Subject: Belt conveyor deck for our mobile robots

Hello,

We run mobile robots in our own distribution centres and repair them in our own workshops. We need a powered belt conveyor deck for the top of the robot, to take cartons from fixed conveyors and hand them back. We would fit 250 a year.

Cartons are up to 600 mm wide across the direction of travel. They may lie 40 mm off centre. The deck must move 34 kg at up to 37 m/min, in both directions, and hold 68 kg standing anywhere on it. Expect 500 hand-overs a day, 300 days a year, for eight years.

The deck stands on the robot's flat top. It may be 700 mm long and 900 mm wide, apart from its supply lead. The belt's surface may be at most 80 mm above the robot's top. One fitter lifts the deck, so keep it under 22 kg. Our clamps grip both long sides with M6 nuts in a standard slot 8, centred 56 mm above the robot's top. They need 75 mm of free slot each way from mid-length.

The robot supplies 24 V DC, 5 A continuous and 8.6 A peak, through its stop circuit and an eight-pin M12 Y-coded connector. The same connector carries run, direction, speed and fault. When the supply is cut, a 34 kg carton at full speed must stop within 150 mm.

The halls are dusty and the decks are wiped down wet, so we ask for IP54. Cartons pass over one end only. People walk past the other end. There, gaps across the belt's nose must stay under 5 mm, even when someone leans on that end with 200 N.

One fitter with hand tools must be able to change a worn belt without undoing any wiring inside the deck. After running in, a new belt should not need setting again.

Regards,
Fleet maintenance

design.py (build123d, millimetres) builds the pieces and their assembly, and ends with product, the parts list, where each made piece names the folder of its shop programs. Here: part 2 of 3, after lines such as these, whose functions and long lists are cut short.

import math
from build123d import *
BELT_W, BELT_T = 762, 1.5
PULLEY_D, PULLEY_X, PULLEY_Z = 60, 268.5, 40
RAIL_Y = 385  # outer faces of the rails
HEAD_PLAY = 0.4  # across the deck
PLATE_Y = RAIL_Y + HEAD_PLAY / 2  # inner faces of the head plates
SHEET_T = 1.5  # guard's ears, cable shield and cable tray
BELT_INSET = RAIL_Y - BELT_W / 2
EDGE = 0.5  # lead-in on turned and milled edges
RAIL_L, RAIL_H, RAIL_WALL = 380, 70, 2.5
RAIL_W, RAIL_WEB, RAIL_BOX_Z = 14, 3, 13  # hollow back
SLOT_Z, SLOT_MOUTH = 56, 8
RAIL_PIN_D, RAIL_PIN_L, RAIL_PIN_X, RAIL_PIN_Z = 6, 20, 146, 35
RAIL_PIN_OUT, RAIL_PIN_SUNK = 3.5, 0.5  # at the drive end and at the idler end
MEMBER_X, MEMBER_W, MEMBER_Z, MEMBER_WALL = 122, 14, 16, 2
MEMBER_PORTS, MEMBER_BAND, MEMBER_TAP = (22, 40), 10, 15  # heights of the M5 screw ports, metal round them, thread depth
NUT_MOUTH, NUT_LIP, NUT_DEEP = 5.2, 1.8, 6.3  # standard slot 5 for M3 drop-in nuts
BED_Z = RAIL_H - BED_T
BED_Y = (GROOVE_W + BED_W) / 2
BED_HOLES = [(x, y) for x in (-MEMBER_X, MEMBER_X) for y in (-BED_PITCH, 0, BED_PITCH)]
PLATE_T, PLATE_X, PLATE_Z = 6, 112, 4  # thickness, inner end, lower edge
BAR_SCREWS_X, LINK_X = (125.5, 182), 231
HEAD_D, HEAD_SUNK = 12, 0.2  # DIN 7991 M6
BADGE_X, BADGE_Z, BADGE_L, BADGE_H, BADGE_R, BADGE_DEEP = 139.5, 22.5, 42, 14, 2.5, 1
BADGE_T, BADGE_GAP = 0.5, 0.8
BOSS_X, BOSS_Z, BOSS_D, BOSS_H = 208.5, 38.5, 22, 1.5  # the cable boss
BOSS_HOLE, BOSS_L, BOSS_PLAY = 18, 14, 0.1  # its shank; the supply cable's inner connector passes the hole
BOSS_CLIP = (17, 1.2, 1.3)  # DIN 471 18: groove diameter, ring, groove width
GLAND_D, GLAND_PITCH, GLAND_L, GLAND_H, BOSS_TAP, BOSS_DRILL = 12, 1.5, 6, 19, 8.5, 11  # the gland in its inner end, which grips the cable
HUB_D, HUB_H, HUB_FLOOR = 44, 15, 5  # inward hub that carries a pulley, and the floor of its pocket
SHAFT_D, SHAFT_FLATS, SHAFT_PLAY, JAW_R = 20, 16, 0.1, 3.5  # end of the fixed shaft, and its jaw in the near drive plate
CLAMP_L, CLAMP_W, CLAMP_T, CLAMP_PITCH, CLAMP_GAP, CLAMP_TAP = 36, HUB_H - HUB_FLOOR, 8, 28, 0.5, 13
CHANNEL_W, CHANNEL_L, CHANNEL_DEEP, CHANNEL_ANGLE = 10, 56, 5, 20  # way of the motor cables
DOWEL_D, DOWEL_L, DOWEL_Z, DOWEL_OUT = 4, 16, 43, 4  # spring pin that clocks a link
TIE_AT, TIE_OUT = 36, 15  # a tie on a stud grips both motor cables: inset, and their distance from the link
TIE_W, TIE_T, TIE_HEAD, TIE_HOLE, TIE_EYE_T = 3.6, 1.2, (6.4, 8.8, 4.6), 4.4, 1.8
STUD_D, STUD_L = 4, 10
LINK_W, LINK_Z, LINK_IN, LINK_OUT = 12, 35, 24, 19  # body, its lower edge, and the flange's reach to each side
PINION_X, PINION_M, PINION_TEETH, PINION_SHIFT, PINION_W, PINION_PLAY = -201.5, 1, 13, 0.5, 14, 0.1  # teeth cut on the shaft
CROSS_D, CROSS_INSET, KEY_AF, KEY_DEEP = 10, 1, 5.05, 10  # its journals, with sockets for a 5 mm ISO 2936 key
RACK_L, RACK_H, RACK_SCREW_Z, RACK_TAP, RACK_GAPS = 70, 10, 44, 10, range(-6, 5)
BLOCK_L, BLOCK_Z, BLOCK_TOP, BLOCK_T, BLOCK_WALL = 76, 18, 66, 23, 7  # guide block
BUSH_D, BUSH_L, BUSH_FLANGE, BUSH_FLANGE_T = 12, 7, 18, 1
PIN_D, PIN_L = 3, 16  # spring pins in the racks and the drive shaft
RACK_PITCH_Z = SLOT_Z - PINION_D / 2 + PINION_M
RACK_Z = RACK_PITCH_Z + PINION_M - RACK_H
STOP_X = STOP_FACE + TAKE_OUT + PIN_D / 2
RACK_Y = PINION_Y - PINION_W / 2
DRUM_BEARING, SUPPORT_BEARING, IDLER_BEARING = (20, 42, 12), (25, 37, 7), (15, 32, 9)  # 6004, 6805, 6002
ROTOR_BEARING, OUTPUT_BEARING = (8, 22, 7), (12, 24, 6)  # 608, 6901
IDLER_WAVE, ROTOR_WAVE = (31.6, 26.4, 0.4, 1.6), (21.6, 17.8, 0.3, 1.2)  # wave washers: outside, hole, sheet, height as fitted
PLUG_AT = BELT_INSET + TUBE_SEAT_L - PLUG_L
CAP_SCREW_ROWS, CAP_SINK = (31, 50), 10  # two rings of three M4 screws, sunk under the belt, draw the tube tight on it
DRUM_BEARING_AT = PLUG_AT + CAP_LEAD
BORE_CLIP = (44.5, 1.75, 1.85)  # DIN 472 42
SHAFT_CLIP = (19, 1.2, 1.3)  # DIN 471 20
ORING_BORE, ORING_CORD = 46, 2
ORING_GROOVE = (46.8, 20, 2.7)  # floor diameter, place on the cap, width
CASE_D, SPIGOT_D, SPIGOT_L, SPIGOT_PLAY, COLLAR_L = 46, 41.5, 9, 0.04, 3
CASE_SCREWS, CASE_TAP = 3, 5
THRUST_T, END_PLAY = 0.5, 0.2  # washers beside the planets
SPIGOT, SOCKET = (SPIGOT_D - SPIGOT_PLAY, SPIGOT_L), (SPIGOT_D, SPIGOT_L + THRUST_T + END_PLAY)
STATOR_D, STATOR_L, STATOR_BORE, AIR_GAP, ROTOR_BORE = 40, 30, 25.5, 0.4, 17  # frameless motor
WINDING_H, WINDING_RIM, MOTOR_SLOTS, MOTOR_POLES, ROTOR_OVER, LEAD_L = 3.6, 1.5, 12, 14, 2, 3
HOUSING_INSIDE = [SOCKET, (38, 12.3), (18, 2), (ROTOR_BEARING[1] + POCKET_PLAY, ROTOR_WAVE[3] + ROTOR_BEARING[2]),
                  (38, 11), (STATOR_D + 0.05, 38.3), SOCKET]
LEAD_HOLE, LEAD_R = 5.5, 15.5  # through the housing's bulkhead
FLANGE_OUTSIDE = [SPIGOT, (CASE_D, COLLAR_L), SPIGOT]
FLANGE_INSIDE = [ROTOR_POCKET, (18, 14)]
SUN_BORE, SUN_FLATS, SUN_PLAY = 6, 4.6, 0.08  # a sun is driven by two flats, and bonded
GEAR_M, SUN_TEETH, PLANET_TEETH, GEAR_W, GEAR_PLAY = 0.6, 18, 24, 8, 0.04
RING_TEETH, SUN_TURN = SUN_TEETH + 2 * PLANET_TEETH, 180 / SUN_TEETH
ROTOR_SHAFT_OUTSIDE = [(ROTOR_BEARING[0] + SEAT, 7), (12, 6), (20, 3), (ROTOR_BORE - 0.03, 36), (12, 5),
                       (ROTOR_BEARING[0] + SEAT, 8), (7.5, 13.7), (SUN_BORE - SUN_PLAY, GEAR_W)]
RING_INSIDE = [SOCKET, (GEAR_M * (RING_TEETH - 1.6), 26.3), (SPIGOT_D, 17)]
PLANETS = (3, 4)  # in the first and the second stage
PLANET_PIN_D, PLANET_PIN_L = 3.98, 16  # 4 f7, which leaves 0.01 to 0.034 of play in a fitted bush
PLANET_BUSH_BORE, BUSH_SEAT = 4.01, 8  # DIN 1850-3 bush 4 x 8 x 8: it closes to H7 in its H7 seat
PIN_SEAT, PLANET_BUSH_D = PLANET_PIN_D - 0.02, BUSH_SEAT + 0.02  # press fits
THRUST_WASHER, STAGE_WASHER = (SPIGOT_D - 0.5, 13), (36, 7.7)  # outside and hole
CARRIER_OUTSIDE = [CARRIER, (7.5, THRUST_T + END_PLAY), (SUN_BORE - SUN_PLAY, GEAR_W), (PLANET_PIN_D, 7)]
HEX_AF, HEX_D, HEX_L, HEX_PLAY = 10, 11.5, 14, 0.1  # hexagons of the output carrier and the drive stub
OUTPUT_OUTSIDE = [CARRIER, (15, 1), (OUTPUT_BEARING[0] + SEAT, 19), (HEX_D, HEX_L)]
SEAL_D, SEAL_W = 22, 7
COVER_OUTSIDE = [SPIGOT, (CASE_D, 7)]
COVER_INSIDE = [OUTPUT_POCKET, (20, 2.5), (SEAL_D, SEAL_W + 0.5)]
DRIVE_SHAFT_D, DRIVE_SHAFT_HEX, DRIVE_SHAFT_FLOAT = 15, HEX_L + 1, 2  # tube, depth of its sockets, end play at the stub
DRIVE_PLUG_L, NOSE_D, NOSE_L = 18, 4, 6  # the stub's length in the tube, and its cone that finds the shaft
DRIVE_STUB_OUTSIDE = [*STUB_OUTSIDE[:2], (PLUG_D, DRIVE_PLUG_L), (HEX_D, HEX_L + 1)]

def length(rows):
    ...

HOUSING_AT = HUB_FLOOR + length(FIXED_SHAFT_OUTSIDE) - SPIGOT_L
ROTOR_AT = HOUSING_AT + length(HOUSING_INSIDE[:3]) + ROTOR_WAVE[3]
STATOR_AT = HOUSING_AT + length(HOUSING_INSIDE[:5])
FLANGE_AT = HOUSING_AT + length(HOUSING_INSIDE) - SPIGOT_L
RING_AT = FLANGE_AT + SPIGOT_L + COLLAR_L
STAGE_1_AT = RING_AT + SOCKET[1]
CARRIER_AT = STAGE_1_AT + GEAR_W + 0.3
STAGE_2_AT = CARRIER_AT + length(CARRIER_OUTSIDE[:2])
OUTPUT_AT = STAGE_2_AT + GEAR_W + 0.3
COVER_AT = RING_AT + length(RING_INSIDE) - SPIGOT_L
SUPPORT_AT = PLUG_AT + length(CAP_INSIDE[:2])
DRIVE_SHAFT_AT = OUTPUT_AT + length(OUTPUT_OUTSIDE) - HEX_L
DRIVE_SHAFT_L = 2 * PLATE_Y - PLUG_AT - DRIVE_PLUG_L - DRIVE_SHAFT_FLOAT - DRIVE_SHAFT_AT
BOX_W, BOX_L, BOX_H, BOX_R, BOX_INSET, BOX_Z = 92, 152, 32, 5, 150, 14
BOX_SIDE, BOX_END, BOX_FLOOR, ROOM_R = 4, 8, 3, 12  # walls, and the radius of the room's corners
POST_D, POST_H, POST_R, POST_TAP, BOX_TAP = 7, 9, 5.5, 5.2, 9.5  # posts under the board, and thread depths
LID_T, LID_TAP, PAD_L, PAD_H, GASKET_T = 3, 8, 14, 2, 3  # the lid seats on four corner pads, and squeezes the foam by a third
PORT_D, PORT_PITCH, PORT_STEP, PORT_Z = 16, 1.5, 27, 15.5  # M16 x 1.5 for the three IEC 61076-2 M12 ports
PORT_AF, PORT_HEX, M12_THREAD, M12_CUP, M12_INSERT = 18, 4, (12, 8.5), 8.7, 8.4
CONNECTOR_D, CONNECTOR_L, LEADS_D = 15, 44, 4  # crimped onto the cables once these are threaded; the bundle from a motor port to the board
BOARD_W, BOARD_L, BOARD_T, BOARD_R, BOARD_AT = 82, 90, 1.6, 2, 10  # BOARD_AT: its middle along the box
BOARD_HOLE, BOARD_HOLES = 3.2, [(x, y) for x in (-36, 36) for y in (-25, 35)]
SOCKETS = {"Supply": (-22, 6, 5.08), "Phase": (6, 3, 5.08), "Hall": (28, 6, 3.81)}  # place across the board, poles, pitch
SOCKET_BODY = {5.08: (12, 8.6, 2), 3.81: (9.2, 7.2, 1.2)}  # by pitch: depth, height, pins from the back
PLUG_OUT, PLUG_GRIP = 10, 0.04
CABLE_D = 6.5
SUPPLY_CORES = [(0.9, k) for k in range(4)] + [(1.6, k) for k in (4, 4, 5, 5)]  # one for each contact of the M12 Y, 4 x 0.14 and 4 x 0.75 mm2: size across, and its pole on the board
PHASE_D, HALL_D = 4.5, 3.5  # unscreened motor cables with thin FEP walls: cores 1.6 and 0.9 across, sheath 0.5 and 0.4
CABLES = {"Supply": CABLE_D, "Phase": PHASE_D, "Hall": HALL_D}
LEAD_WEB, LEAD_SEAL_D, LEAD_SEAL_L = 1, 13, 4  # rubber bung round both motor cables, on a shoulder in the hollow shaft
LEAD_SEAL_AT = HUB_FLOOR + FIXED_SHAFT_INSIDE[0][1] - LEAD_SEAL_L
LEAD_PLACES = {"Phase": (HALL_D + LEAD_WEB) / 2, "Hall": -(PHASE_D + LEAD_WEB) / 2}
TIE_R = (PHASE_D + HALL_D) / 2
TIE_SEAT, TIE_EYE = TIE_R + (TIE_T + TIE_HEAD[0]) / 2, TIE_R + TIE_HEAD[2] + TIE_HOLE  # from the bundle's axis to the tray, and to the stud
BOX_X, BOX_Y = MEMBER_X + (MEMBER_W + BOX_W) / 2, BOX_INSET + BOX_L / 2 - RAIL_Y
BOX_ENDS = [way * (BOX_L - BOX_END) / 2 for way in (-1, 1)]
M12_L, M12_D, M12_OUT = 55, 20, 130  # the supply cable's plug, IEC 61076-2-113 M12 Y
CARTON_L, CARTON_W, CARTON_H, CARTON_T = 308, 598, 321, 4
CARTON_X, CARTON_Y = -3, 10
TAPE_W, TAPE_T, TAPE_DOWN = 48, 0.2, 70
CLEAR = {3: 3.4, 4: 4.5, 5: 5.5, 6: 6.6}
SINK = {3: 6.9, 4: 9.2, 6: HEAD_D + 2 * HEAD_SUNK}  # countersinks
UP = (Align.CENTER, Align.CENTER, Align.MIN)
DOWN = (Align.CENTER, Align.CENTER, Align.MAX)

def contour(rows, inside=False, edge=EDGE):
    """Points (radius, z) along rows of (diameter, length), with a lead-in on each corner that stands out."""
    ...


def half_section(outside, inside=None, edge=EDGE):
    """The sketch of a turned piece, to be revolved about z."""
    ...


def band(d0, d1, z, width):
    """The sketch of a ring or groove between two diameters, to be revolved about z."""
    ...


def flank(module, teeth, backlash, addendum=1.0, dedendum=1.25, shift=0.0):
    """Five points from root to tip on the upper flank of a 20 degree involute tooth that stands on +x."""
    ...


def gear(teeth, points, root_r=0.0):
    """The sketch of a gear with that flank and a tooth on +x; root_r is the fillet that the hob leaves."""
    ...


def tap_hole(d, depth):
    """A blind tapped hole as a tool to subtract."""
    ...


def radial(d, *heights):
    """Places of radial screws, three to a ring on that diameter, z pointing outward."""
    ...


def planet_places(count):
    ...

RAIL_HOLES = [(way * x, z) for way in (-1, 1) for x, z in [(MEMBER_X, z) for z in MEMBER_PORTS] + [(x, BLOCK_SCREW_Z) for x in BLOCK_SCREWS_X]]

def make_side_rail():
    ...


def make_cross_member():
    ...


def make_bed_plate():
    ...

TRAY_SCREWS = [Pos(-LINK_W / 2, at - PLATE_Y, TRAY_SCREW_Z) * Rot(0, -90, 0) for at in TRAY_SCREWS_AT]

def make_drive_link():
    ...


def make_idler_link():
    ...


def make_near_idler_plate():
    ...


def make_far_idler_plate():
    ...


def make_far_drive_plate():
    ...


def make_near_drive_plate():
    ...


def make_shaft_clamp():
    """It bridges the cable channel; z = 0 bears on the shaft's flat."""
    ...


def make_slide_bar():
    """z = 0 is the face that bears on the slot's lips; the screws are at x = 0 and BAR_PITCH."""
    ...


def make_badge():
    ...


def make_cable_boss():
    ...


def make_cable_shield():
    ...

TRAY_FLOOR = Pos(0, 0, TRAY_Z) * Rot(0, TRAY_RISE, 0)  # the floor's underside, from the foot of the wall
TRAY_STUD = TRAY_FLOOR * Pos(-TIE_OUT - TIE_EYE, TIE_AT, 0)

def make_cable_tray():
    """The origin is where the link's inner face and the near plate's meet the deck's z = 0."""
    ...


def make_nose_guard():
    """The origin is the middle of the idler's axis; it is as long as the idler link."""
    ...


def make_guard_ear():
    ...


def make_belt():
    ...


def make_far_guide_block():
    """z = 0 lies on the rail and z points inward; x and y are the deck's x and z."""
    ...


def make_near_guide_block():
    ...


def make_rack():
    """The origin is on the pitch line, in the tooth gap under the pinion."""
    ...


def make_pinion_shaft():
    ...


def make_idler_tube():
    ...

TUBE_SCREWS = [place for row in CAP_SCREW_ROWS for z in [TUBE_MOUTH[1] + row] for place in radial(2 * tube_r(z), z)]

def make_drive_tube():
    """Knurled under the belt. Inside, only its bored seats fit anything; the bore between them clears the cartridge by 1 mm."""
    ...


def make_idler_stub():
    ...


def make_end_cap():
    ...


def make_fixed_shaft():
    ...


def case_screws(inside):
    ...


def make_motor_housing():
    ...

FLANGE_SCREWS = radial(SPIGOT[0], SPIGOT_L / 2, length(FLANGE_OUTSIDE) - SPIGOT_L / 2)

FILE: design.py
def make_motor_flange():
    with BuildPart() as flange:
        revolve(half_section(FLANGE_OUTSIDE, FLANGE_INSIDE), Axis.Z)
        with Locations(*FLANGE_SCREWS):
            add(tap_hole(3, CASE_TAP), mode=Mode.SUBTRACT)
    return flange.part


COVER_SCREWS = radial(SPIGOT[0], SPIGOT_L / 2)


def make_gear_cover():
    with BuildPart() as cover:
        revolve(half_section(COVER_OUTSIDE, COVER_INSIDE), Axis.Z)
        with Locations(*COVER_SCREWS):
            add(tap_hole(3, CASE_TAP), mode=Mode.SUBTRACT)
    return cover.part


def sun_bore():
    """Its flats lie along x once the sun is turned into mesh."""
    with BuildSketch() as bore:
        Circle(SUN_BORE / 2)
        Rectangle(2 * SUN_BORE, SUN_FLATS, rotation=-SUN_TURN, mode=Mode.INTERSECT)
    return bore.sketch


def sun_shaft(outside, at):
    """A turned shaft with the two flats for a sun from that height on."""
    with BuildPart() as shaft:
        revolve(half_section(outside, edge=0.3), Axis.Z)
        with BuildSketch(Plane.XY.offset(at)):
            Circle(SUN_BORE)
            Rectangle(2 * SUN_BORE, SUN_FLATS - SUN_PLAY, mode=Mode.SUBTRACT)
        extrude(amount=GEAR_W, mode=Mode.SUBTRACT)
    return shaft.part


def make_rotor_shaft():
    return sun_shaft(ROTOR_SHAFT_OUTSIDE, length(ROTOR_SHAFT_OUTSIDE[:-1]))


RING_FLANK = flank(GEAR_M, RING_TEETH, -GEAR_PLAY, 1.25, 1)  # of the gaps between its teeth


def make_ring_gear():
    with BuildPart() as ring:
        revolve(half_section([(CASE_D, length(RING_INSIDE))], RING_INSIDE, 0.3), Axis.Z)
        extrude(gear(RING_TEETH, RING_FLANK), length(RING_INSIDE), mode=Mode.SUBTRACT)
        with Locations(*case_screws(RING_INSIDE)):
            CounterSinkHole(CLEAR[3] / 2, SINK[3] / 2, 3, 90)
    return ring.part


def spur_gear(teeth, bore):
    with BuildPart() as wheel:
        extrude(gear(teeth, flank(GEAR_M, teeth, GEAR_PLAY), 0.38 * GEAR_M), GEAR_W)
        Hole(bore / 2)
        chamfer(wheel.edges().filter_by(GeomType.CIRCLE).filter_by(lambda e: e.is_closed), 0.3)
    return wheel.part


def make_sun_gear():
    with BuildPart() as sun:
        add(spur_gear(SUN_TEETH, SUN_FLATS))
        extrude(sun_bore(), GEAR_W, mode=Mode.SUBTRACT)
    return sun.part


def make_planet_gear():
    return spur_gear(PLANET_TEETH, BUSH_SEAT)


def make_first_carrier():
    with BuildPart() as carrier:
        add(sun_shaft(CARRIER_OUTSIDE, length(CARRIER_OUTSIDE[:2])))
        with Locations(*planet_places(PLANETS[0])):
            Hole(PIN_SEAT / 2)
    return carrier.part


def hexagon(play=0.0):
    with BuildSketch() as section:
        RegularPolygon((HEX_AF + play) / 2, 6, major_radius=False)
    return section.sketch


OUTPUT_INSIDE = [(BUSH_SEAT, GEAR_W + 1), (0, length(OUTPUT_OUTSIDE) - GEAR_W - 1)]


def round_hexagon(z):
    """What is milled away round a hexagon that starts at that height."""
    with BuildSketch(Plane.XY.offset(z)) as waste:
        Circle(HEX_AF)
        add(hexagon(), mode=Mode.SUBTRACT)
    return waste.sketch


def pin_place(d, z):
    """Where the drive shaft's pin enters a diameter, square to a flat of the hexagon."""
    return Pos(0, d / 2, z + HEX_L / 2) * Rot(-90, 0, 0)


def make_output_carrier():
    shoulder = length(OUTPUT_OUTSIDE[:-1])
    with BuildPart() as carrier:
        revolve(half_section(OUTPUT_OUTSIDE, OUTPUT_INSIDE, 0.3), Axis.Z)
        extrude(round_hexagon(shoulder), HEX_L, mode=Mode.SUBTRACT)
        with Locations(*planet_places(PLANETS[1])):
            Hole(PIN_SEAT / 2)
        with Locations(pin_place(HEX_AF, shoulder)):
            Hole(PIN_D / 2, HEX_AF)
    return carrier.part


def make_drive_shaft():
    with BuildPart() as shaft:
        revolve(half_section([(DRIVE_SHAFT_D, DRIVE_SHAFT_L)], [(HEX_AF, DRIVE_SHAFT_L)]), Axis.Z)
        for z in (0, DRIVE_SHAFT_L - DRIVE_SHAFT_HEX):
            extrude(Pos(0, 0, z) * hexagon(HEX_PLAY), DRIVE_SHAFT_HEX, mode=Mode.SUBTRACT)
        with Locations(pin_place(DRIVE_SHAFT_D, 0)):
            Hole(PIN_D / 2, DRIVE_SHAFT_D)
    return shaft.part


DRIVE_STUB_L = length(DRIVE_STUB_OUTSIDE) + NOSE_L
DRIVE_STUB_CONTOUR = contour(DRIVE_STUB_OUTSIDE)[:-1] + [(NOSE_D / 2, DRIVE_STUB_L)]


def make_drive_stub():
    """Pressed into the tube's far end, which it drives and closes."""
    with BuildPart() as stub:
        with BuildSketch(Plane.XZ):
            Polygon((0, 0), *DRIVE_STUB_CONTOUR, (0, DRIVE_STUB_L), align=None)
        revolve(axis=Axis.Z)
        extrude(round_hexagon(length(DRIVE_STUB_OUTSIDE[:-1])), DRIVE_STUB_L, mode=Mode.SUBTRACT)
    return stub.part


def annulus(d, hole):
    with BuildSketch() as outline:
        Circle(d / 2)
        Circle(hole / 2, mode=Mode.SUBTRACT)
    return outline.sketch


def make_thrust_washer():
    with BuildPart() as washer:
        extrude(annulus(*THRUST_WASHER), THRUST_T)
    return washer.part


def make_stage_washer():
    with BuildPart() as washer:
        extrude(annulus(*STAGE_WASHER), THRUST_T)
    return washer.part


# ---------------------------------------------------------------- driver

POSTS = [(x, BOARD_AT + y) for x, y in BOARD_HOLES]
LID_HOLES = [(x * (BOX_W / 2 - BOX_R), y * (BOX_L / 2 - BOX_R)) for x in (-1, 1) for y in (-1, 1)]
PORT_PLACES = {name: Pos((k - 1) * PORT_STEP, -BOX_L / 2, PORT_Z) * Rot(90, 0, 0) for k, name in enumerate(SOCKETS)}
BOX_SCREWS = [Pos(-BOX_W / 2, y, MEMBER_PORTS[0] - BOX_Z) * Rot(0, -90, 0) for y in BOX_ENDS]


def box_outline():
    with BuildSketch() as outline:
        RectangleRounded(BOX_W, BOX_L, BOX_R)
    return outline.sketch


def box_room(posts=False):
    """The room above the board, or under it, where the posts stand out of the side walls."""
    with BuildSketch() as room:
        RectangleRounded(BOX_W - 2 * BOX_SIDE, BOX_L - 2 * BOX_END, ROOM_R)
        if posts:
            with Locations(*[(x + math.copysign(POST_D, x), y) for x, y in POSTS]):
                SlotCenterToCenter(2 * POST_D, POST_D, mode=Mode.SUBTRACT)
            fillet(room.vertices().filter_by(lambda v: abs(v.X) > BOX_W / 2 - BOX_SIDE - 0.01 and any(abs(v.Y - y) < POST_D for _, y in POSTS)), POST_R)
    return room.sketch


def gasket_seat(over=0.0):
    """The rim between the corner pads."""
    with BuildSketch() as seat:
        Rectangle(BOX_W + 2 * over, BOX_L + 2 * over)
        chamfer(seat.vertices(), PAD_L + 2 * over)
    return seat.sketch


def make_driver_box():
    """The origin is the middle of the underside."""
    with BuildPart() as box:
        extrude(box_outline(), BOX_H)
        extrude(Pos(0, 0, BOX_H - PAD_H) * gasket_seat(), PAD_H, dir=(0, 0, 1), mode=Mode.SUBTRACT)
        extrude(Pos(0, 0, POST_H) * box_room(), BOX_H, dir=(0, 0, 1), mode=Mode.SUBTRACT)
        extrude(Pos(0, 0, BOX_FLOOR) * box_room(True), BOX_H, dir=(0, 0, 1), mode=Mode.SUBTRACT)
        for holes, z, depth in ((POSTS, POST_H, POST_TAP), (LID_HOLES, BOX_H, LID_TAP)):
            with Locations(*[(x, y, z) for x, y in holes]):
                add(tap_hole(3, depth), mode=Mode.SUBTRACT)
        with Locations(*BOX_SCREWS):
            add(tap_hole(4, BOX_TAP), mode=Mode.SUBTRACT)
        with Locations(*PORT_PLACES.values()):
            Hole(PORT_D / 2, BOX_END + 2)
    return box.part


def lid_outline():
    with BuildSketch() as outline:
        add(box_outline())
        with Locations(*LID_HOLES):
            Circle(CLEAR[3] / 2, mode=Mode.SUBTRACT)
    return outline.sketch


def gasket_outline():
    with BuildSketch() as outline:
        add(gasket_seat())
        add(box_room(), mode=Mode.SUBTRACT)
    return outline.sketch


def make_driver_lid():
    with BuildPart() as lid:
        extrude(lid_outline(), LID_T)
    return lid.part


def make_lid_gasket():
    with BuildPart() as gasket:
        extrude(gasket_outline(), GASKET_T)
    return gasket.part


def lead_seal_outline():
    with BuildSketch() as outline:
        Circle(LEAD_SEAL_D / 2)
        for name, y in LEAD_PLACES.items():
            with Locations((0, y)):
                Circle(CABLES[name] / 2, mode=Mode.SUBTRACT)
    return outline.sketch


def make_lead_seal():
    with BuildPart() as seal:
        extrude(lead_seal_outline(), LEAD_SEAL_L)
    return seal.part


def make_driver_board():
    with BuildPart() as board:
        with BuildSketch():
            RectangleRounded(BOARD_W, BOARD_L, BOARD_R)
            with Locations(*BOARD_HOLES):
                Circle(BOARD_HOLE / 2, mode=Mode.SUBTRACT)
        extrude(amount=BOARD_T)
    return board.part


# ---------------------------------------------------------------- bought

def socket_screw(d, long, kind):
    """A cap, button or countersunk screw with its hexagon socket."""
    head, high, key = {"cap": {4: (7, 4, 3), 5: (8.5, 5, 4)}, "button": {3: (5.7, 1.65, 2), 4: (7.6, 2.2, 2.5)}, "sunk": {3: (6.72, 0, 2), 4: (8.96, 0, 2.5), 6: (HEAD_D, 0, 4)}}[kind][d]
    r, lead = d / 2, 0.1 * d
    with BuildPart() as screw:
        with BuildSketch(Plane.XZ):
            with BuildLine():
                if kind == "cap":
                    Polyline((0, high), (head / 2 - lead, high), (head / 2, high - lead), (head / 2, 0), (r, 0), (r, lead - long))
                elif kind == "button":
                    Line((0, high), (0.27 * head, high))
                    RadiusArc((0.27 * head, high), (head / 2, 0.15 * high), 0.55 * head)
                    Polyline((head / 2, 0.15 * high), (head / 2, 0), (r, 0), (r, lead - long))
                else:
                    Polyline((0, 0), (head / 2, 0), (r, r - head / 2), (r, lead - long))
                Polyline((r, lead - long), (r - lead, -long), (0, -long), (0, high))
            make_face()
        revolve(axis=Axis.Z)
        with BuildSketch(Plane.XY.offset(high)):
            RegularPolygon(key / 2, 6, major_radius=False)
        extrude(amount=-(0.55 * high or 0.4 * d), mode=Mode.SUBTRACT)
    return screw.part


def bearing_ring(size, outer):
    """The inner ring, or the outer one with its balls and seals."""
    bore, d, width = size
    split = bore + 0.32 * (d - bore)
    with BuildPart() as ring:
        revolve(band(split + 0.4, d, 0, width) if outer else band(bore, split, 0, width), Axis.Z)
        chamfer(ring.edges().filter_by(GeomType.CIRCLE).group_by(SortBy.RADIUS)[-1 if outer else 0], 0.3)
    return ring.part


def wave_washer(d, hole, sheet, high):
    """Three waves, as fitted."""
    wave, turns = (high - sheet) / 2, [math.radians(10 * k) for k in range(36)]
    rims = [Edge.make_spline([(r * math.cos(a), r * math.sin(a), wave + wave * math.cos(3 * a)) for a in turns], periodic=True) for r in (hole / 2, d / 2)]
    with BuildPart() as washer:
        extrude(Face.make_surface_from_curves(*rims), sheet, dir=(0, 0, 1))
    return washer.part


def spring_pin(d, long):
    with BuildPart() as pin:
        Cylinder(d / 2, long)
        chamfer(pin.edges().filter_by(GeomType.CIRCLE), 0.1 * d)
        Hole(0.3 * d)
        with Locations((0, -d / 2)):
            Box(0.12 * d, d, long, mode=Mode.SUBTRACT)
    return pin.part


def ground_pin(d, long):
    with BuildPart() as pin:
        revolve(half_section([(d, long)], edge=0.08 * d), Axis.Z)
    return pin.part


def make_planet_bush():
    with BuildPart() as bush:
        revolve(half_section([(PLANET_BUSH_D, GEAR_W)], [(PLANET_BUSH_BORE, GEAR_W)], 0.3), Axis.Z)
    return bush.part


def make_shaft_bush():
    with BuildPart() as bush:
        Cylinder(BUSH_D / 2, BUSH_L - BUSH_FLANGE_T, align=DOWN)
        chamfer(bush.edges().filter_by(GeomType.CIRCLE).sort_by(Axis.Z)[0], 0.8, 0.8 * math.tan(math.radians(30)), reference=bush.faces().filter_by(GeomType.CYLINDER)[0])
        Cylinder(BUSH_FLANGE / 2, BUSH_FLANGE_T, align=UP)
        Hole(CROSS_D / 2)
        rims = bush.edges().filter_by(GeomType.CIRCLE).group_by(Axis.Z)[-1].sort_by(SortBy.RADIUS)
        chamfer(rims[0], 0.3 * BUSH_FLANGE_T)
        fillet(rims[-1], 0.2 * BUSH_FLANGE_T)
    return bush.part


def shaft_circlip(size, wide, lug, gap, eye):
    inner = size[0] / 2
    with BuildPart() as ring:
        with BuildSketch():
            with Locations((0, 0.2 * wide)):
                Circle(inner + 0.8 * wide)
            with Locations((0, -inner)):
                Rectangle(gap + 2 * lug, 2 * lug)
            Circle(inner + lug, mode=Mode.INTERSECT)
            Circle(inner, mode=Mode.SUBTRACT)
            Rectangle(gap, 2 * inner, align=(Align.CENTER, Align.MAX), mode=Mode.SUBTRACT)
            with Locations(*[(way * (gap + lug) / 2, -inner - 0.3 * lug) for way in (-1, 1)]):
                Circle(eye / 2, mode=Mode.SUBTRACT)
        extrude(amount=size[1])
    return ring.part


def make_bore_circlip():
    outer, wide, lug, gap = BORE_CLIP[0] / 2, 4.1, 5.9, 7.1
    with BuildPart() as ring:
        with BuildSketch():
            Circle(outer + wide)
            with Locations((0, -0.2 * wide)):
                Circle(outer - 0.8 * wide, mode=Mode.SUBTRACT)
            with Locations((0, -outer)):
                Rectangle(gap + 2 * lug, 2 * lug + 1)
            Circle(outer, mode=Mode.INTERSECT)
            Rectangle(gap, 2 * outer, align=(Align.CENTER, Align.MAX), mode=Mode.SUBTRACT)
            with Locations(*[(way * (gap + lug) / 2, 4 - outer) for way in (-1, 1)]):
                Circle(1.25, mode=Mode.SUBTRACT)
        extrude(amount=BORE_CLIP[1])
    return ring.part

def make_o_ring():
    with BuildPart() as ring:
        Torus((ORING_GROOVE[0] + ORING_CORD) / 2, ORING_CORD / 2)
    return ring.part


def make_grease_seal():
    r, w = OUTPUT_BEARING[0] / 2, SEAL_W
    case = [(0.93, 0), (1, 0.1), (1, 0.9), (0.93, 1), (0.76, 1), (0.72, 0.95), (0.72, 0.28)]
    lip = [(0.3, 0.28), (0.25, 0.42), (0.3, 0.56), (0.4, 0.66), (0.36, 0.88), (0.3, 0.95), (0.23, 0.95), (0, 0.72), (0.2, 0.28), (0.22, 0)]
    with BuildPart() as seal:
        with BuildSketch(Plane.XZ):
            Polygon(*[(r + a * (SEAL_D / 2 - r), b * w) for a, b in case], *[(r + a * w, b * w) for a, b in lip], align=None)
        revolve(axis=Axis.Z)
    return seal.part


def make_slot_nut():
    with BuildPart() as nut:
        with BuildSketch(Plane.YZ.offset(-4)):
            Polygon((-4, 0), (-4, -2.4), (-2.7, -3.7), (2.7, -3.7), (4, -2.4), (4, 0), (2.4, 0), (2.4, 0.8), (-2.4, 0.8), (-2.4, 0), align=None)
        extrude(amount=11.5, dir=(1, 0, 0))
        with Locations((5.9, 0, -3.5)):
            Sphere(1)  # the sprung ball
        Hole(3 / 2)
    return nut.part


def make_cable_tie():
    """Drawn tight round both motor cables, which run along y; its eye seats toward -x."""
    r, (long, wide, high) = TIE_R, TIE_HEAD
    with BuildPart() as tie:
        with Locations((-r - TIE_T / 2, 0, -r - high / 2)):
            Box(long, wide, high)
            fillet(tie.edges().filter_by(Axis.Z), long / 5)
            fillet(tie.faces().sort_by(Axis.Z)[0].edges(), TIE_T / 3)
            Box(2 * TIE_T, TIE_W + 0.6, high, mode=Mode.SUBTRACT)  # the slot for the tail
            Box(TIE_T, TIE_W, high)  # the tail, cut flush
        with BuildSketch(Plane.XZ):
            for size, mode in ((r + TIE_T, Mode.ADD), (r, Mode.SUBTRACT)):
                Circle(size, mode=mode)
                Rectangle(size, size, align=Align.MAX, mode=mode)
        extrude(amount=TIE_W / 2, both=True)
        with BuildSketch(Plane((-TIE_SEAT, 0, -TIE_EYE), (0, 1, 0), (1, 0, 0))):
            Circle(TIE_HOLE)
            Rectangle(1.4 * TIE_HOLE, TIE_HOLE + 1, align=(Align.CENTER, Align.MIN))
            Circle(TIE_HOLE / 2, mode=Mode.SUBTRACT)
        extrude(amount=TIE_EYE_T)
    return tie.part


def make_tie_nut():
    with BuildPart() as nut:
        with BuildSketch():
            RegularPolygon(7 / 2, 6, major_radius=False)
        extrude(amount=3.2)
        Cylinder(6.6 / 2, 5, align=UP)  # the collar round its nylon ring
        chamfer(nut.faces().sort_by(Axis.Z)[-1].edges(), EDGE)
        Hole(STUD_D / 2)
    return nut.part


def make_tie_stud():
    with BuildPart() as stud:
        Cylinder(STUD_D / 2, STUD_L, align=UP)
        chamfer(stud.faces().sort_by(Axis.Z)[-1].edges(), 0.1 * STUD_D)
    return stud.part


def cable_gland(d):
    """As it is drawn tight on a cable of that diameter; the thread points to -z."""
    with BuildPart() as gland:
        revolve(band(d, GLAND_D, -GLAND_L, GLAND_L), Axis.Z)
        revolve(band(d, 11.6, 0, 12), Axis.Z)
        revolve(band(d, 13.4, 12, GLAND_H - 12), Axis.Z)
        fillet(gland.edges().filter_by(GeomType.CIRCLE).group_by(Axis.Z)[-1].sort_by(SortBy.RADIUS)[-1], 3)
        for z, high in ((0, 4.6), (5.6, 6.6)):  # the hexagons of the body and the dome nut
            with BuildSketch(Plane.XY.offset(z)):
                RegularPolygon(14 / 2, 6, major_radius=False)
                Circle(d / 2, mode=Mode.SUBTRACT)
            extrude(amount=high)
    return gland.part


def make_stator():
    with BuildPart() as stack:
        extrude(annulus(STATOR_D, STATOR_BORE), STATOR_L)
        with PolarLocations(STATOR_BORE / 2, MOTOR_SLOTS):
            Box(2.4, 1.2, STATOR_L, align=UP, mode=Mode.SUBTRACT)  # slot mouths
    return stack.part


def make_windings():
    outer, inner = STATOR_D - 2 * WINDING_RIM, STATOR_BORE + 2.6
    with BuildPart() as windings:
        for z in (-WINDING_H, STATOR_L):
            revolve(band(inner, outer, z, WINDING_H), Axis.Z)
        ends = windings.edges().filter_by(GeomType.CIRCLE).group_by(Axis.Z)
        chamfer(ends[0] + ends[-1], 0.3 * WINDING_H)
        with Locations((0, 0, -WINDING_H), (0, 0, STATOR_L + WINDING_H)):
            with PolarLocations((outer + inner) / 4, MOTOR_SLOTS, 180 / MOTOR_SLOTS):
                Box(outer - inner, 0.8, 1.5 * WINDING_H, mode=Mode.SUBTRACT)  # between the coils
    return windings.part


def make_hall_board():
    """On the rear windings: three Hall sensors beside the magnets' ends, and the terminals of both cables."""
    top = STATOR_L + WINDING_H
    with BuildPart() as board:
        revolve(band(STATOR_BORE + 0.4, STATOR_D - 2 * WINDING_RIM, top, 1.2), Axis.Z)
        with Locations((0, 0, STATOR_L + 0.2)):
            with PolarLocations(STATOR_BORE / 2 + 0.65, 3, 90 - 240 / MOTOR_POLES, 720 / MOTOR_POLES):
                Box(1, 2.8, WINDING_H, align=UP)
        with Locations(*[(0, way * LEAD_R, top) for way in (-1, 1)]):
            Box(7, 3.5, LEAD_L, align=UP)
    return board.part


def make_rotor():
    outer = STATOR_BORE - 2 * AIR_GAP
    with BuildPart() as rotor:
        extrude(annulus(outer, ROTOR_BORE), STATOR_L + 2 * ROTOR_OVER)
        with PolarLocations(outer / 2, MOTOR_POLES):
            Box(4, 0.5, STATOR_L + 2 * ROTOR_OVER, align=UP, mode=Mode.SUBTRACT)  # between the magnets
    return rotor.part


def board_socket(name):
    """A keyed header at the board's edge; its mouth lies on y = 0."""
    _, poles, pitch = SOCKETS[name]
    deep, high, _ = SOCKET_BODY[pitch]
    with BuildPart() as socket:
        Box(poles * pitch + 1.6, deep, high, align=(Align.CENTER, Align.MIN, Align.MIN))
        with Locations((0, 0, high / 2)):
            Box(poles * pitch, 2 * (deep - 3), high - 2, mode=Mode.SUBTRACT)
        with Locations((pitch / 2 - poles * pitch / 2, 0, high - 2)):
            Box(1, deep - 3, 1, align=(Align.CENTER, Align.MIN, Align.MIN))  # the key
    return socket.part


def board_plug(name):
    _, poles, pitch = SOCKETS[name]
    deep, high, _ = SOCKET_BODY[pitch]
    with BuildPart() as plug:
        with Locations((0, 0, high / 2)):
            Box(poles * pitch + PLUG_GRIP, 2 * (deep - 3), high - 2)
        with Locations((pitch / 2 - poles * pitch / 2, 0, high - 2)):
            Box(1, 2 * (deep - 3), 1, align=(Align.CENTER, Align.CENTER, Align.MIN), mode=Mode.SUBTRACT)
        Box(poles * pitch, PLUG_OUT, 1.6 * high, align=(Align.CENTER, Align.MAX, Align.MIN))
        with Locations((0, -PLUG_OUT / 2, 1.6 * high)):
            with GridLocations(pitch, 1, poles, 1):
                Hole(0.35 * pitch, 3)  # clamping screws
    return plug.part


def m12_key(play=0.0):
    with BuildPart() as key:
        with Locations((0, M12_CUP / 2)):
            Box(0.8 + play, 1.6 + play, M12_THREAD[1], align=UP)
    return key.part


def m12_port(male):
    """In the box's wall, whose face is z = 0; the supply's has the pins, the motor's two have the contacts."""
    thread, reach = M12_THREAD
    floor = PORT_HEX + 0.5 if male else PORT_HEX - reach - 0.5
    with BuildPart() as port:
        Cylinder(PORT_D / 2, BOX_END, align=DOWN)
        with BuildSketch():
            RegularPolygon(PORT_AF / 2, 6, major_radius=False)
        extrude(amount=PORT_HEX)
        if male:
            revolve(band(M12_CUP, thread, PORT_HEX, reach + 0.5), Axis.Z)
        else:
            revolve(band(M12_INSERT, thread, floor, reach + 0.5), Axis.Z, mode=Mode.SUBTRACT)
        with Locations((0, 0, floor if male else floor + 0.5)):
            add(m12_key(0 if male else 0.2), mode=Mode.ADD if male else Mode.SUBTRACT)
    return port.part


def m12_connector(male, cable):
    """On a cable of that diameter, with its coupling ring; it enters its port toward -z."""
    thread, reach = M12_THREAD
    front = [M12_THREAD if male else (CONNECTOR_D, reach), (CONNECTOR_D, 7)]
    with BuildPart() as connector:
        revolve(half_section([*front, (CONNECTOR_D - 1.5, CONNECTOR_L - length(front) - 10), (cable + 3, 10)], [(M12_CUP if male else thread, reach), (0, CONNECTOR_L - reach - 10), (cable, 10)], 0.3), Axis.Z)
        if not male:
            Cylinder(M12_INSERT / 2, reach, align=UP)
        add(m12_key(0 if male else 0.2), mode=Mode.ADD if male else Mode.SUBTRACT)
    return connector.part


def make_m12_body():
    with BuildPart() as body:
        revolve(half_section([(10, 14), (M12_D - 1, M12_L - 24), (M12_D - 2.5, 10)], [(8.7, 9), (0, M12_L - 19), (CABLE_D, 10)]), Axis.Z)
        with Locations((0, 0, 1.5)):
            with PolarLocations(2.7, 8):
                Cylinder(0.45, 8, align=UP)  # pins
        with Locations((0, 4.3, 1)):
            Box(0.8, 0.8, 8, align=UP)  # the key
    return body.part


def make_m12_ring():
    with BuildPart() as ring:
        revolve(half_section([(12, 8.5), (M12_D, 5.5)], [(10.1, 14)], 0.3), Axis.Z)
        with PolarLocations(M12_D / 2, 24):
            Box(0.7, 0.7, 14, align=UP, mode=Mode.SUBTRACT)
    return ring.part


def make_carton():
    with BuildPart() as carton:
        Box(CARTON_L, CARTON_W, CARTON_H, align=UP)
        fillet(carton.edges().filter_by(Axis.Y), CARTON_T)
        with Locations((0, 0, CARTON_T)):
            Box(CARTON_L - 2 * CARTON_T, CARTON_W - 2 * CARTON_T, CARTON_H - 2 * CARTON_T, align=UP, mode=Mode.SUBTRACT)
        with Locations((0, 0, CARTON_H - CARTON_T / 2)):
            Box(2, CARTON_W, CARTON_T + 1, mode=Mode.SUBTRACT)  # between the top flaps
        with Locations(*[(0, way * CARTON_W / 2, z) for way in (-1, 1) for z in (CARTON_T + 1, CARTON_H - CARTON_T - 1)]):
            Box(CARTON_L - 3 * CARTON_T, CARTON_T, 1.5, mode=Mode.SUBTRACT)  # under the flaps' ends
        Box(TAPE_W, CARTON_W, TAPE_T, align=UP, mode=Mode.SUBTRACT)  # where the lower tape lies
    return carton.part


def make_carton_tape():
    with BuildPart() as tape:
        with Locations((0, 0, TAPE_T)):
            Box(TAPE_W, CARTON_W + 2 * TAPE_T, TAPE_DOWN, align=DOWN)
        Box(TAPE_W, CARTON_W, TAPE_DOWN, align=DOWN, mode=Mode.SUBTRACT)
    return tape.part


# ---------------------------------------------------------------- places

SIDES = (-1, 1)  # near, far
FLIP = Rot(180, 0, 0)


def inward(x, side, inset, z, x_dir=(1, 0, 0)):
    """A place on one side of the deck, its z pointing inward."""
    return Plane((x, side * (RAIL_Y - inset), z), x_dir=x_dir, z_dir=(0, -side, 0)).location


def head(x, side, inset, z, x_dir=(1, 0, 0)):
    """The same on a head, whose plates stand off the rails by their play."""
    return inward(x, side, inset - HEAD_PLAY / 2, z, x_dir)


def drum(inset, side=-1):
    """A place on the drive pulley's axis; x points along the cable channel."""
    fall = math.radians(CHANNEL_ANGLE)
    return head(PULLEY_X, side, inset, PULLEY_Z, (-math.cos(fall), 0, -math.sin(fall)))


def idler(inset, side=-1):
    return head(-PULLEY_X, side, inset, PULLEY_Z)


def stage(number):
    """The places of a stage's planets, each turned into mesh."""
    count = PLANETS[number]
    return [drum((STAGE_1_AT, STAGE_2_AT)[number]) * place * Rot(0, 0, -k * 360 / count * RING_TEETH / PLANET_TEETH) for k, place in enumerate(planet_places(count))]


PLANET_PLACES = stage(0) + stage(1)
STUB_PLACES = [idler(HUB_FLOOR, side) for side in SIDES] + [drum(HUB_FLOOR, 1)]  # the drive stub runs in the same bearing as the idler's two
CLAMP_PLACE = drum(HUB_FLOOR + CLAMP_W / 2) * Pos(SHAFT_FLATS / 2, 0) * Rot(0, 90, 0)
BOSS_PLACE = head(BOSS_X, -1, -PLATE_T - BOSS_H, BOSS_Z)
TRAY_PLACE = Pos(LINK_X - LINK_W / 2, -PLATE_Y, 0)
STUD_PLACE = TRAY_PLACE * TRAY_STUD
TIE_PLACE = STUD_PLACE * Pos(TIE_EYE, 0, SHEET_T + TIE_SEAT) * Rot(0, -90, 0) * FLIP
STATOR_PLACE = drum(STATOR_AT + STATOR_L) * FLIP
BOX_PLACE = Pos(BOX_X, BOX_Y, BOX_Z)
BOARD_PLACE = BOX_PLACE * Pos(0, BOARD_AT, POST_H)
LID_PLACE = BOX_PLACE * Pos(0, 0, BOX_H)
SOCKET_PLACES = {name: BOARD_PLACE * Pos(x, -BOARD_L / 2, BOARD_T) for name, (x, _, _) in SOCKETS.items()}
CONNECTOR_AT = {name: PORT_HEX + 0.5 if name == "Supply" else PORT_HEX - M12_THREAD[1] for name in CABLES}
CONNECTOR_PLACES = {name: BOX_PLACE * place * Pos(0, 0, CONNECTOR_AT[name]) for name, place in PORT_PLACES.items()}
M12_PLACE = head(BOSS_X, -1, -PLATE_T - M12_OUT - M12_L, M12_D / 2)
BED_SCREWS = [(x, side * BED_Y + y) for side in SIDES for x, y in BED_HOLES]
CORNERS = [(end, side) for end in (1, -1) for side in SIDES]  # drive near, drive far, idler near, idler far
BELT_TOP = PULLEY_Z + PULLEY_D / 2 + BELT_T

if __name__ == "__main__":
    rail, member, bed, bar, badge = make_side_rail(), make_cross_member(), make_bed_plate(), make_slide_bar(), make_badge()
    rack, shaft_bush, pin, dowel = make_rack(), make_shaft_bush(), spring_pin(PIN_D, PIN_L), spring_pin(DOWEL_D, DOWEL_L)
    stub, idler_wave, rail_pin = make_idler_stub(), wave_washer(*IDLER_WAVE), ground_pin(RAIL_PIN_D, RAIL_PIN_L)
    sun, planet, planet_pin, planet_bush = make_sun_gear(), make_planet_gear(), ground_pin(PLANET_PIN_D, PLANET_PIN_L), make_planet_bush()
    rings = {size: (bearing_ring(size, False), bearing_ring(size, True)) for size in (DRUM_BEARING, SUPPORT_BEARING, IDLER_BEARING, ROTOR_BEARING, OUTPUT_BEARING)}
    frame_screw, bar_screw, link_screw = socket_screw(5, 16, "cap"), socket_screw(6, 16, "sunk"), socket_screw(6, 20, "sunk")
    bed_screw, case_screw, rack_screw = socket_screw(3, 8, "sunk"), socket_screw(3, 6, "sunk"), socket_screw(4, 20, "sunk")
    box_screw, board_screw, lid_screw = socket_screw(4, 22, "cap"), socket_screw(3, 6, "button"), socket_screw(3, 10, "button")
    cap_screw, clamp_screw, tray_screw = socket_screw(4, 10, "sunk"), socket_screw(4, 20, "button"), socket_screw(4, 10, "button")
    slot_nut, tape, ear = make_slot_nut(), make_carton_tape(), make_guard_ear()
    case_sunk = Pos(0, 0, (6.72 - SINK[3]) / 2)

    assembly = Compound(children=[
        Pos(0, -RAIL_Y, 0) * rail,  # Side rail-1
        Pos(0, RAIL_Y, 0) * Rot(0, 0, 180) * rail,  # Side rail-2
        *[inward(end * RAIL_PIN_X, side, -RAIL_PIN_OUT if end > 0 else RAIL_PIN_SUNK, RAIL_PIN_Z) * rail_pin for end, side in CORNERS],  # Rail dowel
        *[Pos(end * MEMBER_X, 0, 0) * member for end in (1, -1)],  # Cross member
        *[inward(x, side, RAIL_W - RAIL_WEB, z) * FLIP * frame_screw for side in SIDES for x, z in RAIL_HOLES if x <= MEMBER_X],  # Frame screw
        *[Pos(0, side * BED_Y, BED_Z) * bed for side in SIDES],  # Bed plate
        *[Pos(x, y, BED_Z - NUT_LIP) * Rot(0, 0, 90) * slot_nut for x, y in BED_SCREWS],  # Slot nut
        *[Pos(x, y, RAIL_H) * case_sunk * bed_screw for x, y in BED_SCREWS],  # Bed screw
        Pos(0, 0, PULLEY_Z) * make_belt(),  # Belt-1
        head(PULLEY_X, -1, 0, PULLEY_Z) * make_near_drive_plate(),  # Near drive plate-1
        head(PULLEY_X, 1, 0, PULLEY_Z) * make_far_drive_plate(),  # Far drive plate-1
        head(-PULLEY_X, -1, 0, PULLEY_Z, (-1, 0, 0)) * make_near_idler_plate(),  # Near idler plate-1
        head(-PULLEY_X, 1, 0, PULLEY_Z, (-1, 0, 0)) * make_far_idler_plate(),  # Far idler plate-1
        *[inward(end * BAR_SCREWS_X[1], side, RAIL_WALL, SLOT_Z, (-end, 0, 0)) * FLIP * bar for end, side in CORNERS],  # Slide bar
        *[head(end * x, side, HEAD_SUNK - PLATE_T, SLOT_Z) * FLIP * bar_screw for end, side in CORNERS for x in BAR_SCREWS_X],  # Bar screw
        *[head(end * LINK_X, side, HEAD_SUNK - PLATE_T, SLOT_Z) * FLIP * link_screw for end, side in CORNERS],  # Link screw
        *[head(end * LINK_X, side, DOWEL_L / 2 - DOWEL_OUT, DOWEL_Z) * dowel for end, side in CORNERS],  # Link pin
        *[head(end * BADGE_X, side, BADGE_DEEP - PLATE_T - BADGE_T, BADGE_Z) * badge for end, side in CORNERS],  # Badge
        BOSS_PLACE * make_cable_boss(),  # Cable boss-1
        BOSS_PLACE * Pos(0, 0, BOSS_H + BOSS_L) * cable_gland(CABLE_D),  # Supply gland-1
        head(BOSS_X, -1, BOSS_PLAY, BOSS_Z) * shaft_circlip(BOSS_CLIP, 2.4, 3.9, 3.6, 2),  # Boss circlip-1
        head(PULLEY_X, -1, SHEET_T, PULLEY_Z) * FLIP * make_cable_shield(),  # Cable shield-1
        TRAY_PLACE * make_cable_tray(),  # Cable tray-1
        *[Pos(LINK_X, 0, 0) * place * Pos(0, 0, SHEET_T) * tray_screw for place in TRAY_SCREWS],  # Tray screw
        STUD_PLACE * make_tie_stud(),  # Tie stud-1
        TIE_PLACE * make_cable_tie(),  # Cable tie-1
        STUD_PLACE * Pos(0, 0, SHEET_T + TIE_EYE_T) * make_tie_nut(),  # Tie nut-1
        Pos(LINK_X, 0, 0) * make_drive_link(),  # Drive link-1
        Pos(-LINK_X, 0, 0) * Rot(0, 0, 180) * make_idler_link(),  # Idler link-1
        Pos(-PULLEY_X, 0, PULLEY_Z) * make_nose_guard(),  # Nose guard-1
        *[head(-PULLEY_X, -1, inset, PULLEY_Z) * FLIP * ear for inset in (SHEET_T, 2 * PLATE_Y)],  # Guard ear
        inward(0, -1, RAIL_W, 0) * make_near_guide_block(),  # Near guide block-1
        inward(0, 1, RAIL_W, 0) * make_far_guide_block(),  # Far guide block-1
        *[inward(PINION_X, side, RAIL_W + BLOCK_WALL, SLOT_Z) * shaft_bush for side in SIDES],  # Shaft bush
        inward(PINION_X, -1, CROSS_INSET, SLOT_Z, (0, 0, -1)) * make_pinion_shaft(),  # Pinion shaft-1
        *[Pos(PINION_X, side * RACK_Y, RACK_PITCH_Z) * rack for side in SIDES],  # Rack
        *[Pos(STOP_X, side * RACK_Y, RACK_Z + RACK_H / 2) * pin for side in SIDES],  # Stop pin
        *[Pos(-LINK_X - LINK_W / 2 + (SINK[4] - 8.96) / 2, side * RACK_Y, RACK_SCREW_Z) * Rot(0, -90, 0) * rack_screw for side in SIDES],  # Rack screw
        idler(BELT_INSET) * make_idler_tube(),  # Idler tube-1
        *[idler(HUB_FLOOR, side) * stub for side in SIDES],  # Idler stub
        *[place * rings[IDLER_BEARING][0] for place in STUB_PLACES],  # Idler bearing inner
        *[place * rings[IDLER_BEARING][1] for place in STUB_PLACES],  # Idler bearing outer
        *[place * Pos(0, 0, -IDLER_WAVE[3]) * idler_wave for place in STUB_PLACES[1:]],  # Idler wave washer
        drum(BELT_INSET) * make_drive_tube(),  # Drive tube-1
        drum(HUB_FLOOR, 1) * make_drive_stub(),  # Drive stub-1
        drum(PLUG_AT) * make_end_cap(),  # End cap-1
        *[drum(BELT_INSET) * place * Pos(0, 0, (8.96 - CAP_SINK) / 2) * cap_screw for place in TUBE_SCREWS],  # Cap screw
        drum(PLUG_AT + ORING_GROOVE[1] + ORING_GROOVE[2] / 2) * make_o_ring(),  # O-ring-1
        drum(DRUM_BEARING_AT) * rings[DRUM_BEARING][0],  # Drum bearing inner-1
        drum(DRUM_BEARING_AT) * rings[DRUM_BEARING][1],  # Drum bearing outer-1
        drum(SUPPORT_AT) * rings[SUPPORT_BEARING][0],  # Support bearing inner-1
        drum(SUPPORT_AT) * rings[SUPPORT_BEARING][1],  # Support bearing outer-1
        drum(DRUM_BEARING_AT - BORE_CLIP[1]) * make_bore_circlip(),  # Bore circlip-1
        drum(DRUM_BEARING_AT - SHAFT_CLIP[1]) * shaft_circlip(SHAFT_CLIP, 2.6, 4, 3.6, 2),  # Shaft circlip-1
        drum(HUB_FLOOR) * make_fixed_shaft(),  # Fixed shaft-1
        CLAMP_PLACE * make_shaft_clamp(),  # Shaft clamp-1
        *[CLAMP_PLACE * Pos(0, way * CLAMP_PITCH / 2, CLAMP_T) * clamp_screw for way in (-1, 1)],  # Clamp screw
        drum(HOUSING_AT) * make_motor_housing(),  # Motor housing-1
        STATOR_PLACE * make_stator(),  # Stator-1
        STATOR_PLACE * make_windings(),  # Windings-1
        STATOR_PLACE * make_hall_board(),  # Hall board-1
        drum(STATOR_AT - ROTOR_OVER) * make_rotor(),  # Rotor-1
        drum(ROTOR_AT) * make_rotor_shaft(),  # Rotor shaft-1
        *[drum(at) * rings[ROTOR_BEARING][0] for at in (ROTOR_AT, FLANGE_AT)],  # Rotor bearing inner
        *[drum(at) * rings[ROTOR_BEARING][1] for at in (ROTOR_AT, FLANGE_AT)],  # Rotor bearing outer
        drum(ROTOR_AT - ROTOR_WAVE[3]) * wave_washer(*ROTOR_WAVE),  # Rotor wave washer-1
        drum(FLANGE_AT) * make_motor_flange(),  # Motor flange-1
        drum(RING_AT) * make_ring_gear(),  # Ring gear-1
        drum(STAGE_1_AT - END_PLAY - THRUST_T) * make_thrust_washer(),  # Thrust washer-1
        drum(STAGE_2_AT - END_PLAY - THRUST_T) * make_stage_washer(),  # Stage washer-1
        *[drum(at) * Rot(0, 0, SUN_TURN) * sun for at in (STAGE_1_AT, STAGE_2_AT)],  # Sun gear
        *[place * planet for place in PLANET_PLACES],  # Planet gear
        *[place * planet_bush for place in PLANET_PLACES + [drum(OUTPUT_AT)]],  # Planet bush
        *[place * planet_pin for place in PLANET_PLACES],  # Planet pin
        drum(CARRIER_AT) * make_first_carrier(),  # First carrier-1
        drum(OUTPUT_AT) * make_output_carrier(),  # Output carrier-1
        drum(COVER_AT) * rings[OUTPUT_BEARING][0],  # Output bearing inner-1
        drum(COVER_AT) * rings[OUTPUT_BEARING][1],  # Output bearing outer-1
        drum(COVER_AT) * make_gear_cover(),  # Gear cover-1
        drum(COVER_AT + length(COVER_INSIDE)) * FLIP * make_grease_seal(),  # Grease seal-1
        *[drum(at) * place * case_sunk * case_screw for at, rows in ((HOUSING_AT, HOUSING_INSIDE), (RING_AT, RING_INSIDE)) for place in case_screws(rows)],  # Case screw
        drum(DRIVE_SHAFT_AT) * make_drive_shaft(),  # Drive shaft-1
        drum(DRIVE_SHAFT_AT) * pin_place(0, 0) * pin,  # Shaft pin-1
        drum(LEAD_SEAL_AT) * make_lead_seal(),  # Lead seal-1
        BOX_PLACE * make_driver_box(),  # Driver box-1
        *[BOX_PLACE * place * Pos(0, 0, MEMBER_W) * box_screw for place in BOX_SCREWS],  # Box screw
        BOX_PLACE * PORT_PLACES["Supply"] * m12_port(True),  # Supply port-1
        BOX_PLACE * PORT_PLACES["Phase"] * m12_port(False),  # Phase port-1
        BOX_PLACE * PORT_PLACES["Hall"] * m12_port(False),  # Hall port-1
        CONNECTOR_PLACES["Supply"] * m12_connector(False, CABLE_D),  # Supply connector-1
        CONNECTOR_PLACES["Phase"] * m12_connector(True, PHASE_D),  # Phase connector-1
        CONNECTOR_PLACES["Hall"] * m12_connector(True, HALL_D),  # Hall connector-1
        LID_PLACE * Pos(0, 0, -PAD_H) * make_lid_gasket(),  # Lid gasket-1
        LID_PLACE * make_driver_lid(),  # Driver lid-1
        *[LID_PLACE * Pos(x, y, LID_T) * lid_screw for x, y in LID_HOLES],  # Lid screw
        BOARD_PLACE * make_driver_board(),  # Driver board-1
        *[BOARD_PLACE * Pos(x, y, BOARD_T) * board_screw for x, y in BOARD_HOLES],  # Board screw
        SOCKET_PLACES["Supply"] * board_socket("Supply"),  # Supply socket-1
        SOCKET_PLACES["Phase"] * board_socket("Phase"),  # Phase socket-1
        SOCKET_PLACES["Hall"] * board_socket("Hall"),  # Hall socket-1
        SOCKET_PLACES["Supply"] * board_plug("Supply"),  # Supply plug-1
        SOCKET_PLACES["Phase"] * board_plug("Phase"),  # Phase plug-1
        SOCKET_PLACES["Hall"] * board_plug("Hall"),  # Hall plug-1
        M12_PLACE * make_m12_body(),  # Robot plug-1
        M12_PLACE * make_m12_ring(),  # Robot plug ring-1
        Pos(CARTON_X, CARTON_Y, BELT_TOP) * make_carton(),  # Carton-1
        Pos(CARTON_X, CARTON_Y, BELT_TOP + CARTON_H) * tape,  # Carton tape-1
        Pos(CARTON_X, CARTON_Y, BELT_TOP + TAPE_T) * FLIP * tape,  # Carton tape-2
    ])

    def copies(name, *numbers):
        return [f"{name}-{k}" for k in numbers]

    def made(name, material, finish, **more):
        return {name: {"folder": name.lower().replace(" ", "_"), "material": material, "finish": finish, **more}}

    def put(names, way=None, travel=30, **more):
        return {"put": [names] if isinstance(names, str) else names, **({"from": list(way), "travel": travel} if way else {}), **more}

    def z_axis(place):
        return list(Plane(place).z_dir)

    def waypoint(place, x=0, y=0, z=0, way=(0, 0, 1)):
        return ["frame", list((place * Pos(x, y, z)).position), list((place * Pos(*way)).position - place.position)]

    def hanging(r=20):
        """The supply cable's two bends, from the floor up to the boss; y points down."""
        fall = math.acos(1 - (BOSS_Z - M12_D / 2) / (2 * r))
        drop, out = 2 * r * (1 - math.cos(fall)), 2 * r * math.sin(fall)
        arc = [(r * (1 - math.cos(a)), r * math.sin(a), (0, -math.sin(a), math.cos(a))) for a in (0, fall / 2, fall)]
        return [waypoint(BOSS_PLACE, 0, drop - y, z - out, way) for y, z, way in arc[:2]] + [waypoint(BOSS_PLACE, 0, y, -z, way) for y, z, way in arc[::-1]]

    def into_connector(name):
        return [waypoint(CONNECTOR_PLACES[name], z=CONNECTOR_L + out, way=(0, 0, -1)) for out in (6, 0)]

    def port_leads(name):
        """In the box, from a port to its plug on the board."""
        ends = [waypoint(BOX_PLACE * PORT_PLACES[name], z=-BOX_END, way=(0, 0, -1)), waypoint(SOCKET_PLACES[name], 0, -PLUG_OUT, PORT_Z - POST_H - BOARD_T, (0, 1, 0))]
        return {"d": LEADS_D, "finish": "black rubber", "through": ends}

    def supply_lead(k):
        """One of the supply port's eight leads; two power leads share a pole, in a twin ferrule."""
        (d, pole), (_, poles, pitch) = SUPPLY_CORES[k], SOCKETS["Supply"]
        row, column = k % 2 - 0.5, k // 2 - 1.5
        ends = [waypoint(BOX_PLACE * PORT_PLACES["Supply"], 2 * column, 2 * row, -BOX_END, (0, 0, -1)),
                waypoint(SOCKET_PLACES["Supply"], (pole - (poles - 1) / 2) * pitch, -PLUG_OUT, PORT_Z - POST_H - BOARD_T + row * d, (0, 1, 0))]
        return {"d": d, "finish": "red plastic" if pole == poles - 1 else "black plastic", "through": ends}

    def motor_cable(name):
        """From the stator through the bulkhead and the hollow shaft, along the plate's channel under the shield, and through the tie; its slack lies in the tray."""
        across, r, lie = LEAD_PLACES[name], 14, -CHANNEL_DEEP / 2
        in_tie = math.copysign(TIE_R - CABLES[name] / 2, across)
        slack_x, slack_way = {"Phase": (-33, (-0.7, 1, 0)), "Hall": (-12, (0, 1, 0))}[name]
        arc = [(r * (1 - math.cos(a)), r * (1 - math.sin(a)), a) for a in map(math.radians, (0, 45, 90))]
        return {"d": CABLES[name], "finish": "black rubber", "through": [
            *[waypoint(drum(at), 0, math.copysign(LEAD_R, across), way=(0, 0, -1)) for at in (STATOR_AT - WINDING_H - LEAD_L, HOUSING_AT + length(HOUSING_INSIDE[:2]) + 3)],
            *[waypoint(drum(at), 0, across, way=(0, 0, -1)) for at in (HOUSING_AT - 6, LEAD_SEAL_AT)],
            *[waypoint(drum(lie), x - 1.5, across, z, (math.sin(a), 0, -math.cos(a))) for x, z, a in arc],
            *[waypoint(drum(lie), CHANNEL_L + r - 8.5 - x, across, z, (math.sin(a), 0, math.cos(a))) for x, z, a in arc[::-1]],
            *[waypoint(TIE_PLACE, in_tie, y, way=(0, -1, 0)) for y in (TIE_W, -TIE_W)],
            waypoint(TRAY_PLACE * TRAY_FLOOR, slack_x, TIE_AT + 35, SHEET_T + CABLES[name] / 2 + 0.5, slack_way),
            *into_connector(name)]}

    NEAR, FAR, ABOVE, BELOW = (0, -1, 0), (0, 1, 0), (0, 0, 1), (0, 0, -1)
    OUTSIDE = {1: NEAR, 2: FAR}
    ALU, PROFILE, SHEET, C45, CRMO = "aluminium 6061-T6", "aluminium 6063-T6", "aluminium 5052-H32", "steel C45", "alloy steel 42CrMo4"
    MOTOR = "frameless brushless motor 40 x 30, bore 17, 24 V, 5 A, 0.25 N m, 4200 rpm, Hall sensors and thermistor"
    M12 = "circular cable plug M12 Y, 8 pins, straight, 30 V, 4 x 6 A and 4 x 0.5 A"
    CODINGS = {"Supply": "Y, 8 pins, 30 V, 4 x 6 A and 4 x 0.5 A", "Phase": "T, 4 pins, 63 V, 12 A", "Hall": "A, 8 pins, 30 V, 2 A"}
    PLATES = ["Near drive plate-1", "Far drive plate-1", "Near idler plate-1", "Far idler plate-1"]
    BLOCKS = {1: "Near guide block-1", 2: "Far guide block-1"}
    CASE_WAYS = [z_axis(drum(0) * place) for place in radial(CASE_D, 0)]
    BELT_PER_DEGREE = math.radians(PULLEY_D / 2 + BELT_T / 2)
    RACK_PER_DEGREE = math.radians(PINION_M * PINION_TEETH / 2)
    AXIS, CLAMP_WAY, STUD_WAY = [PULLEY_X, 0, PULLEY_Z], z_axis(CLAMP_PLACE), z_axis(STUD_PLACE)
    thread = lambda male, d, pitch, z0, z1: {"male": male, "d": d, "pitch": pitch, "from": [0, 0, z0], "to": [0, 0, z1]}
    sunk_thread = lambda long: [thread(True, 6, 1, (6 - HEAD_D) / 2, -long)]
    m12_thread = lambda male, z: thread(male, M12_THREAD[0], 1, z, z + M12_THREAD[1])
    case_joint = lambda first: [put(f"Case screw-{first + k}", way, 15) for k, way in enumerate(CASE_WAYS)]
    bearing = lambda name, k: [f"{name} bearing inner-{k}", f"{name} bearing outer-{k}"]

    product = {
        "name": "Belt conveyor deck for a mobile robot",
        "yearly": 250,
        "pieces": {
            **made("Side rail", PROFILE, "anodised aluminium"),
            **made("Cross member", PROFILE, "aluminium"),
            **made("Bed plate", SHEET, "anodised aluminium"),
            **made("Drive link", PROFILE, "black anodised aluminium"),
            **made("Idler link", PROFILE, "black anodised aluminium"),
            **made("Near drive plate", ALU, "black paint"),
            **made("Far drive plate", ALU, "black paint"),
            **made("Near idler plate", ALU, "black paint"),
            **made("Far idler plate", ALU, "black paint"),
            **made("Slide bar", C45, "blackened steel"),
            **made("Badge", "PC", "#2c2c30 plastic"),
            **made("Cable boss", "acetal (POM)", "black plastic"),
            **made("Cable shield", SHEET, "black anodised aluminium"),
            **made("Cable tray", SHEET, "black anodised aluminium"),
            **made("Nose guard", PROFILE, "anodised aluminium"),
            **made("Guard ear", SHEET, "anodised aluminium"),
            **made("Near guide block", ALU, "anodised aluminium"),
            **made("Far guide block", ALU, "anodised aluminium"),
            **made("Rack", CRMO, "blackened steel"),
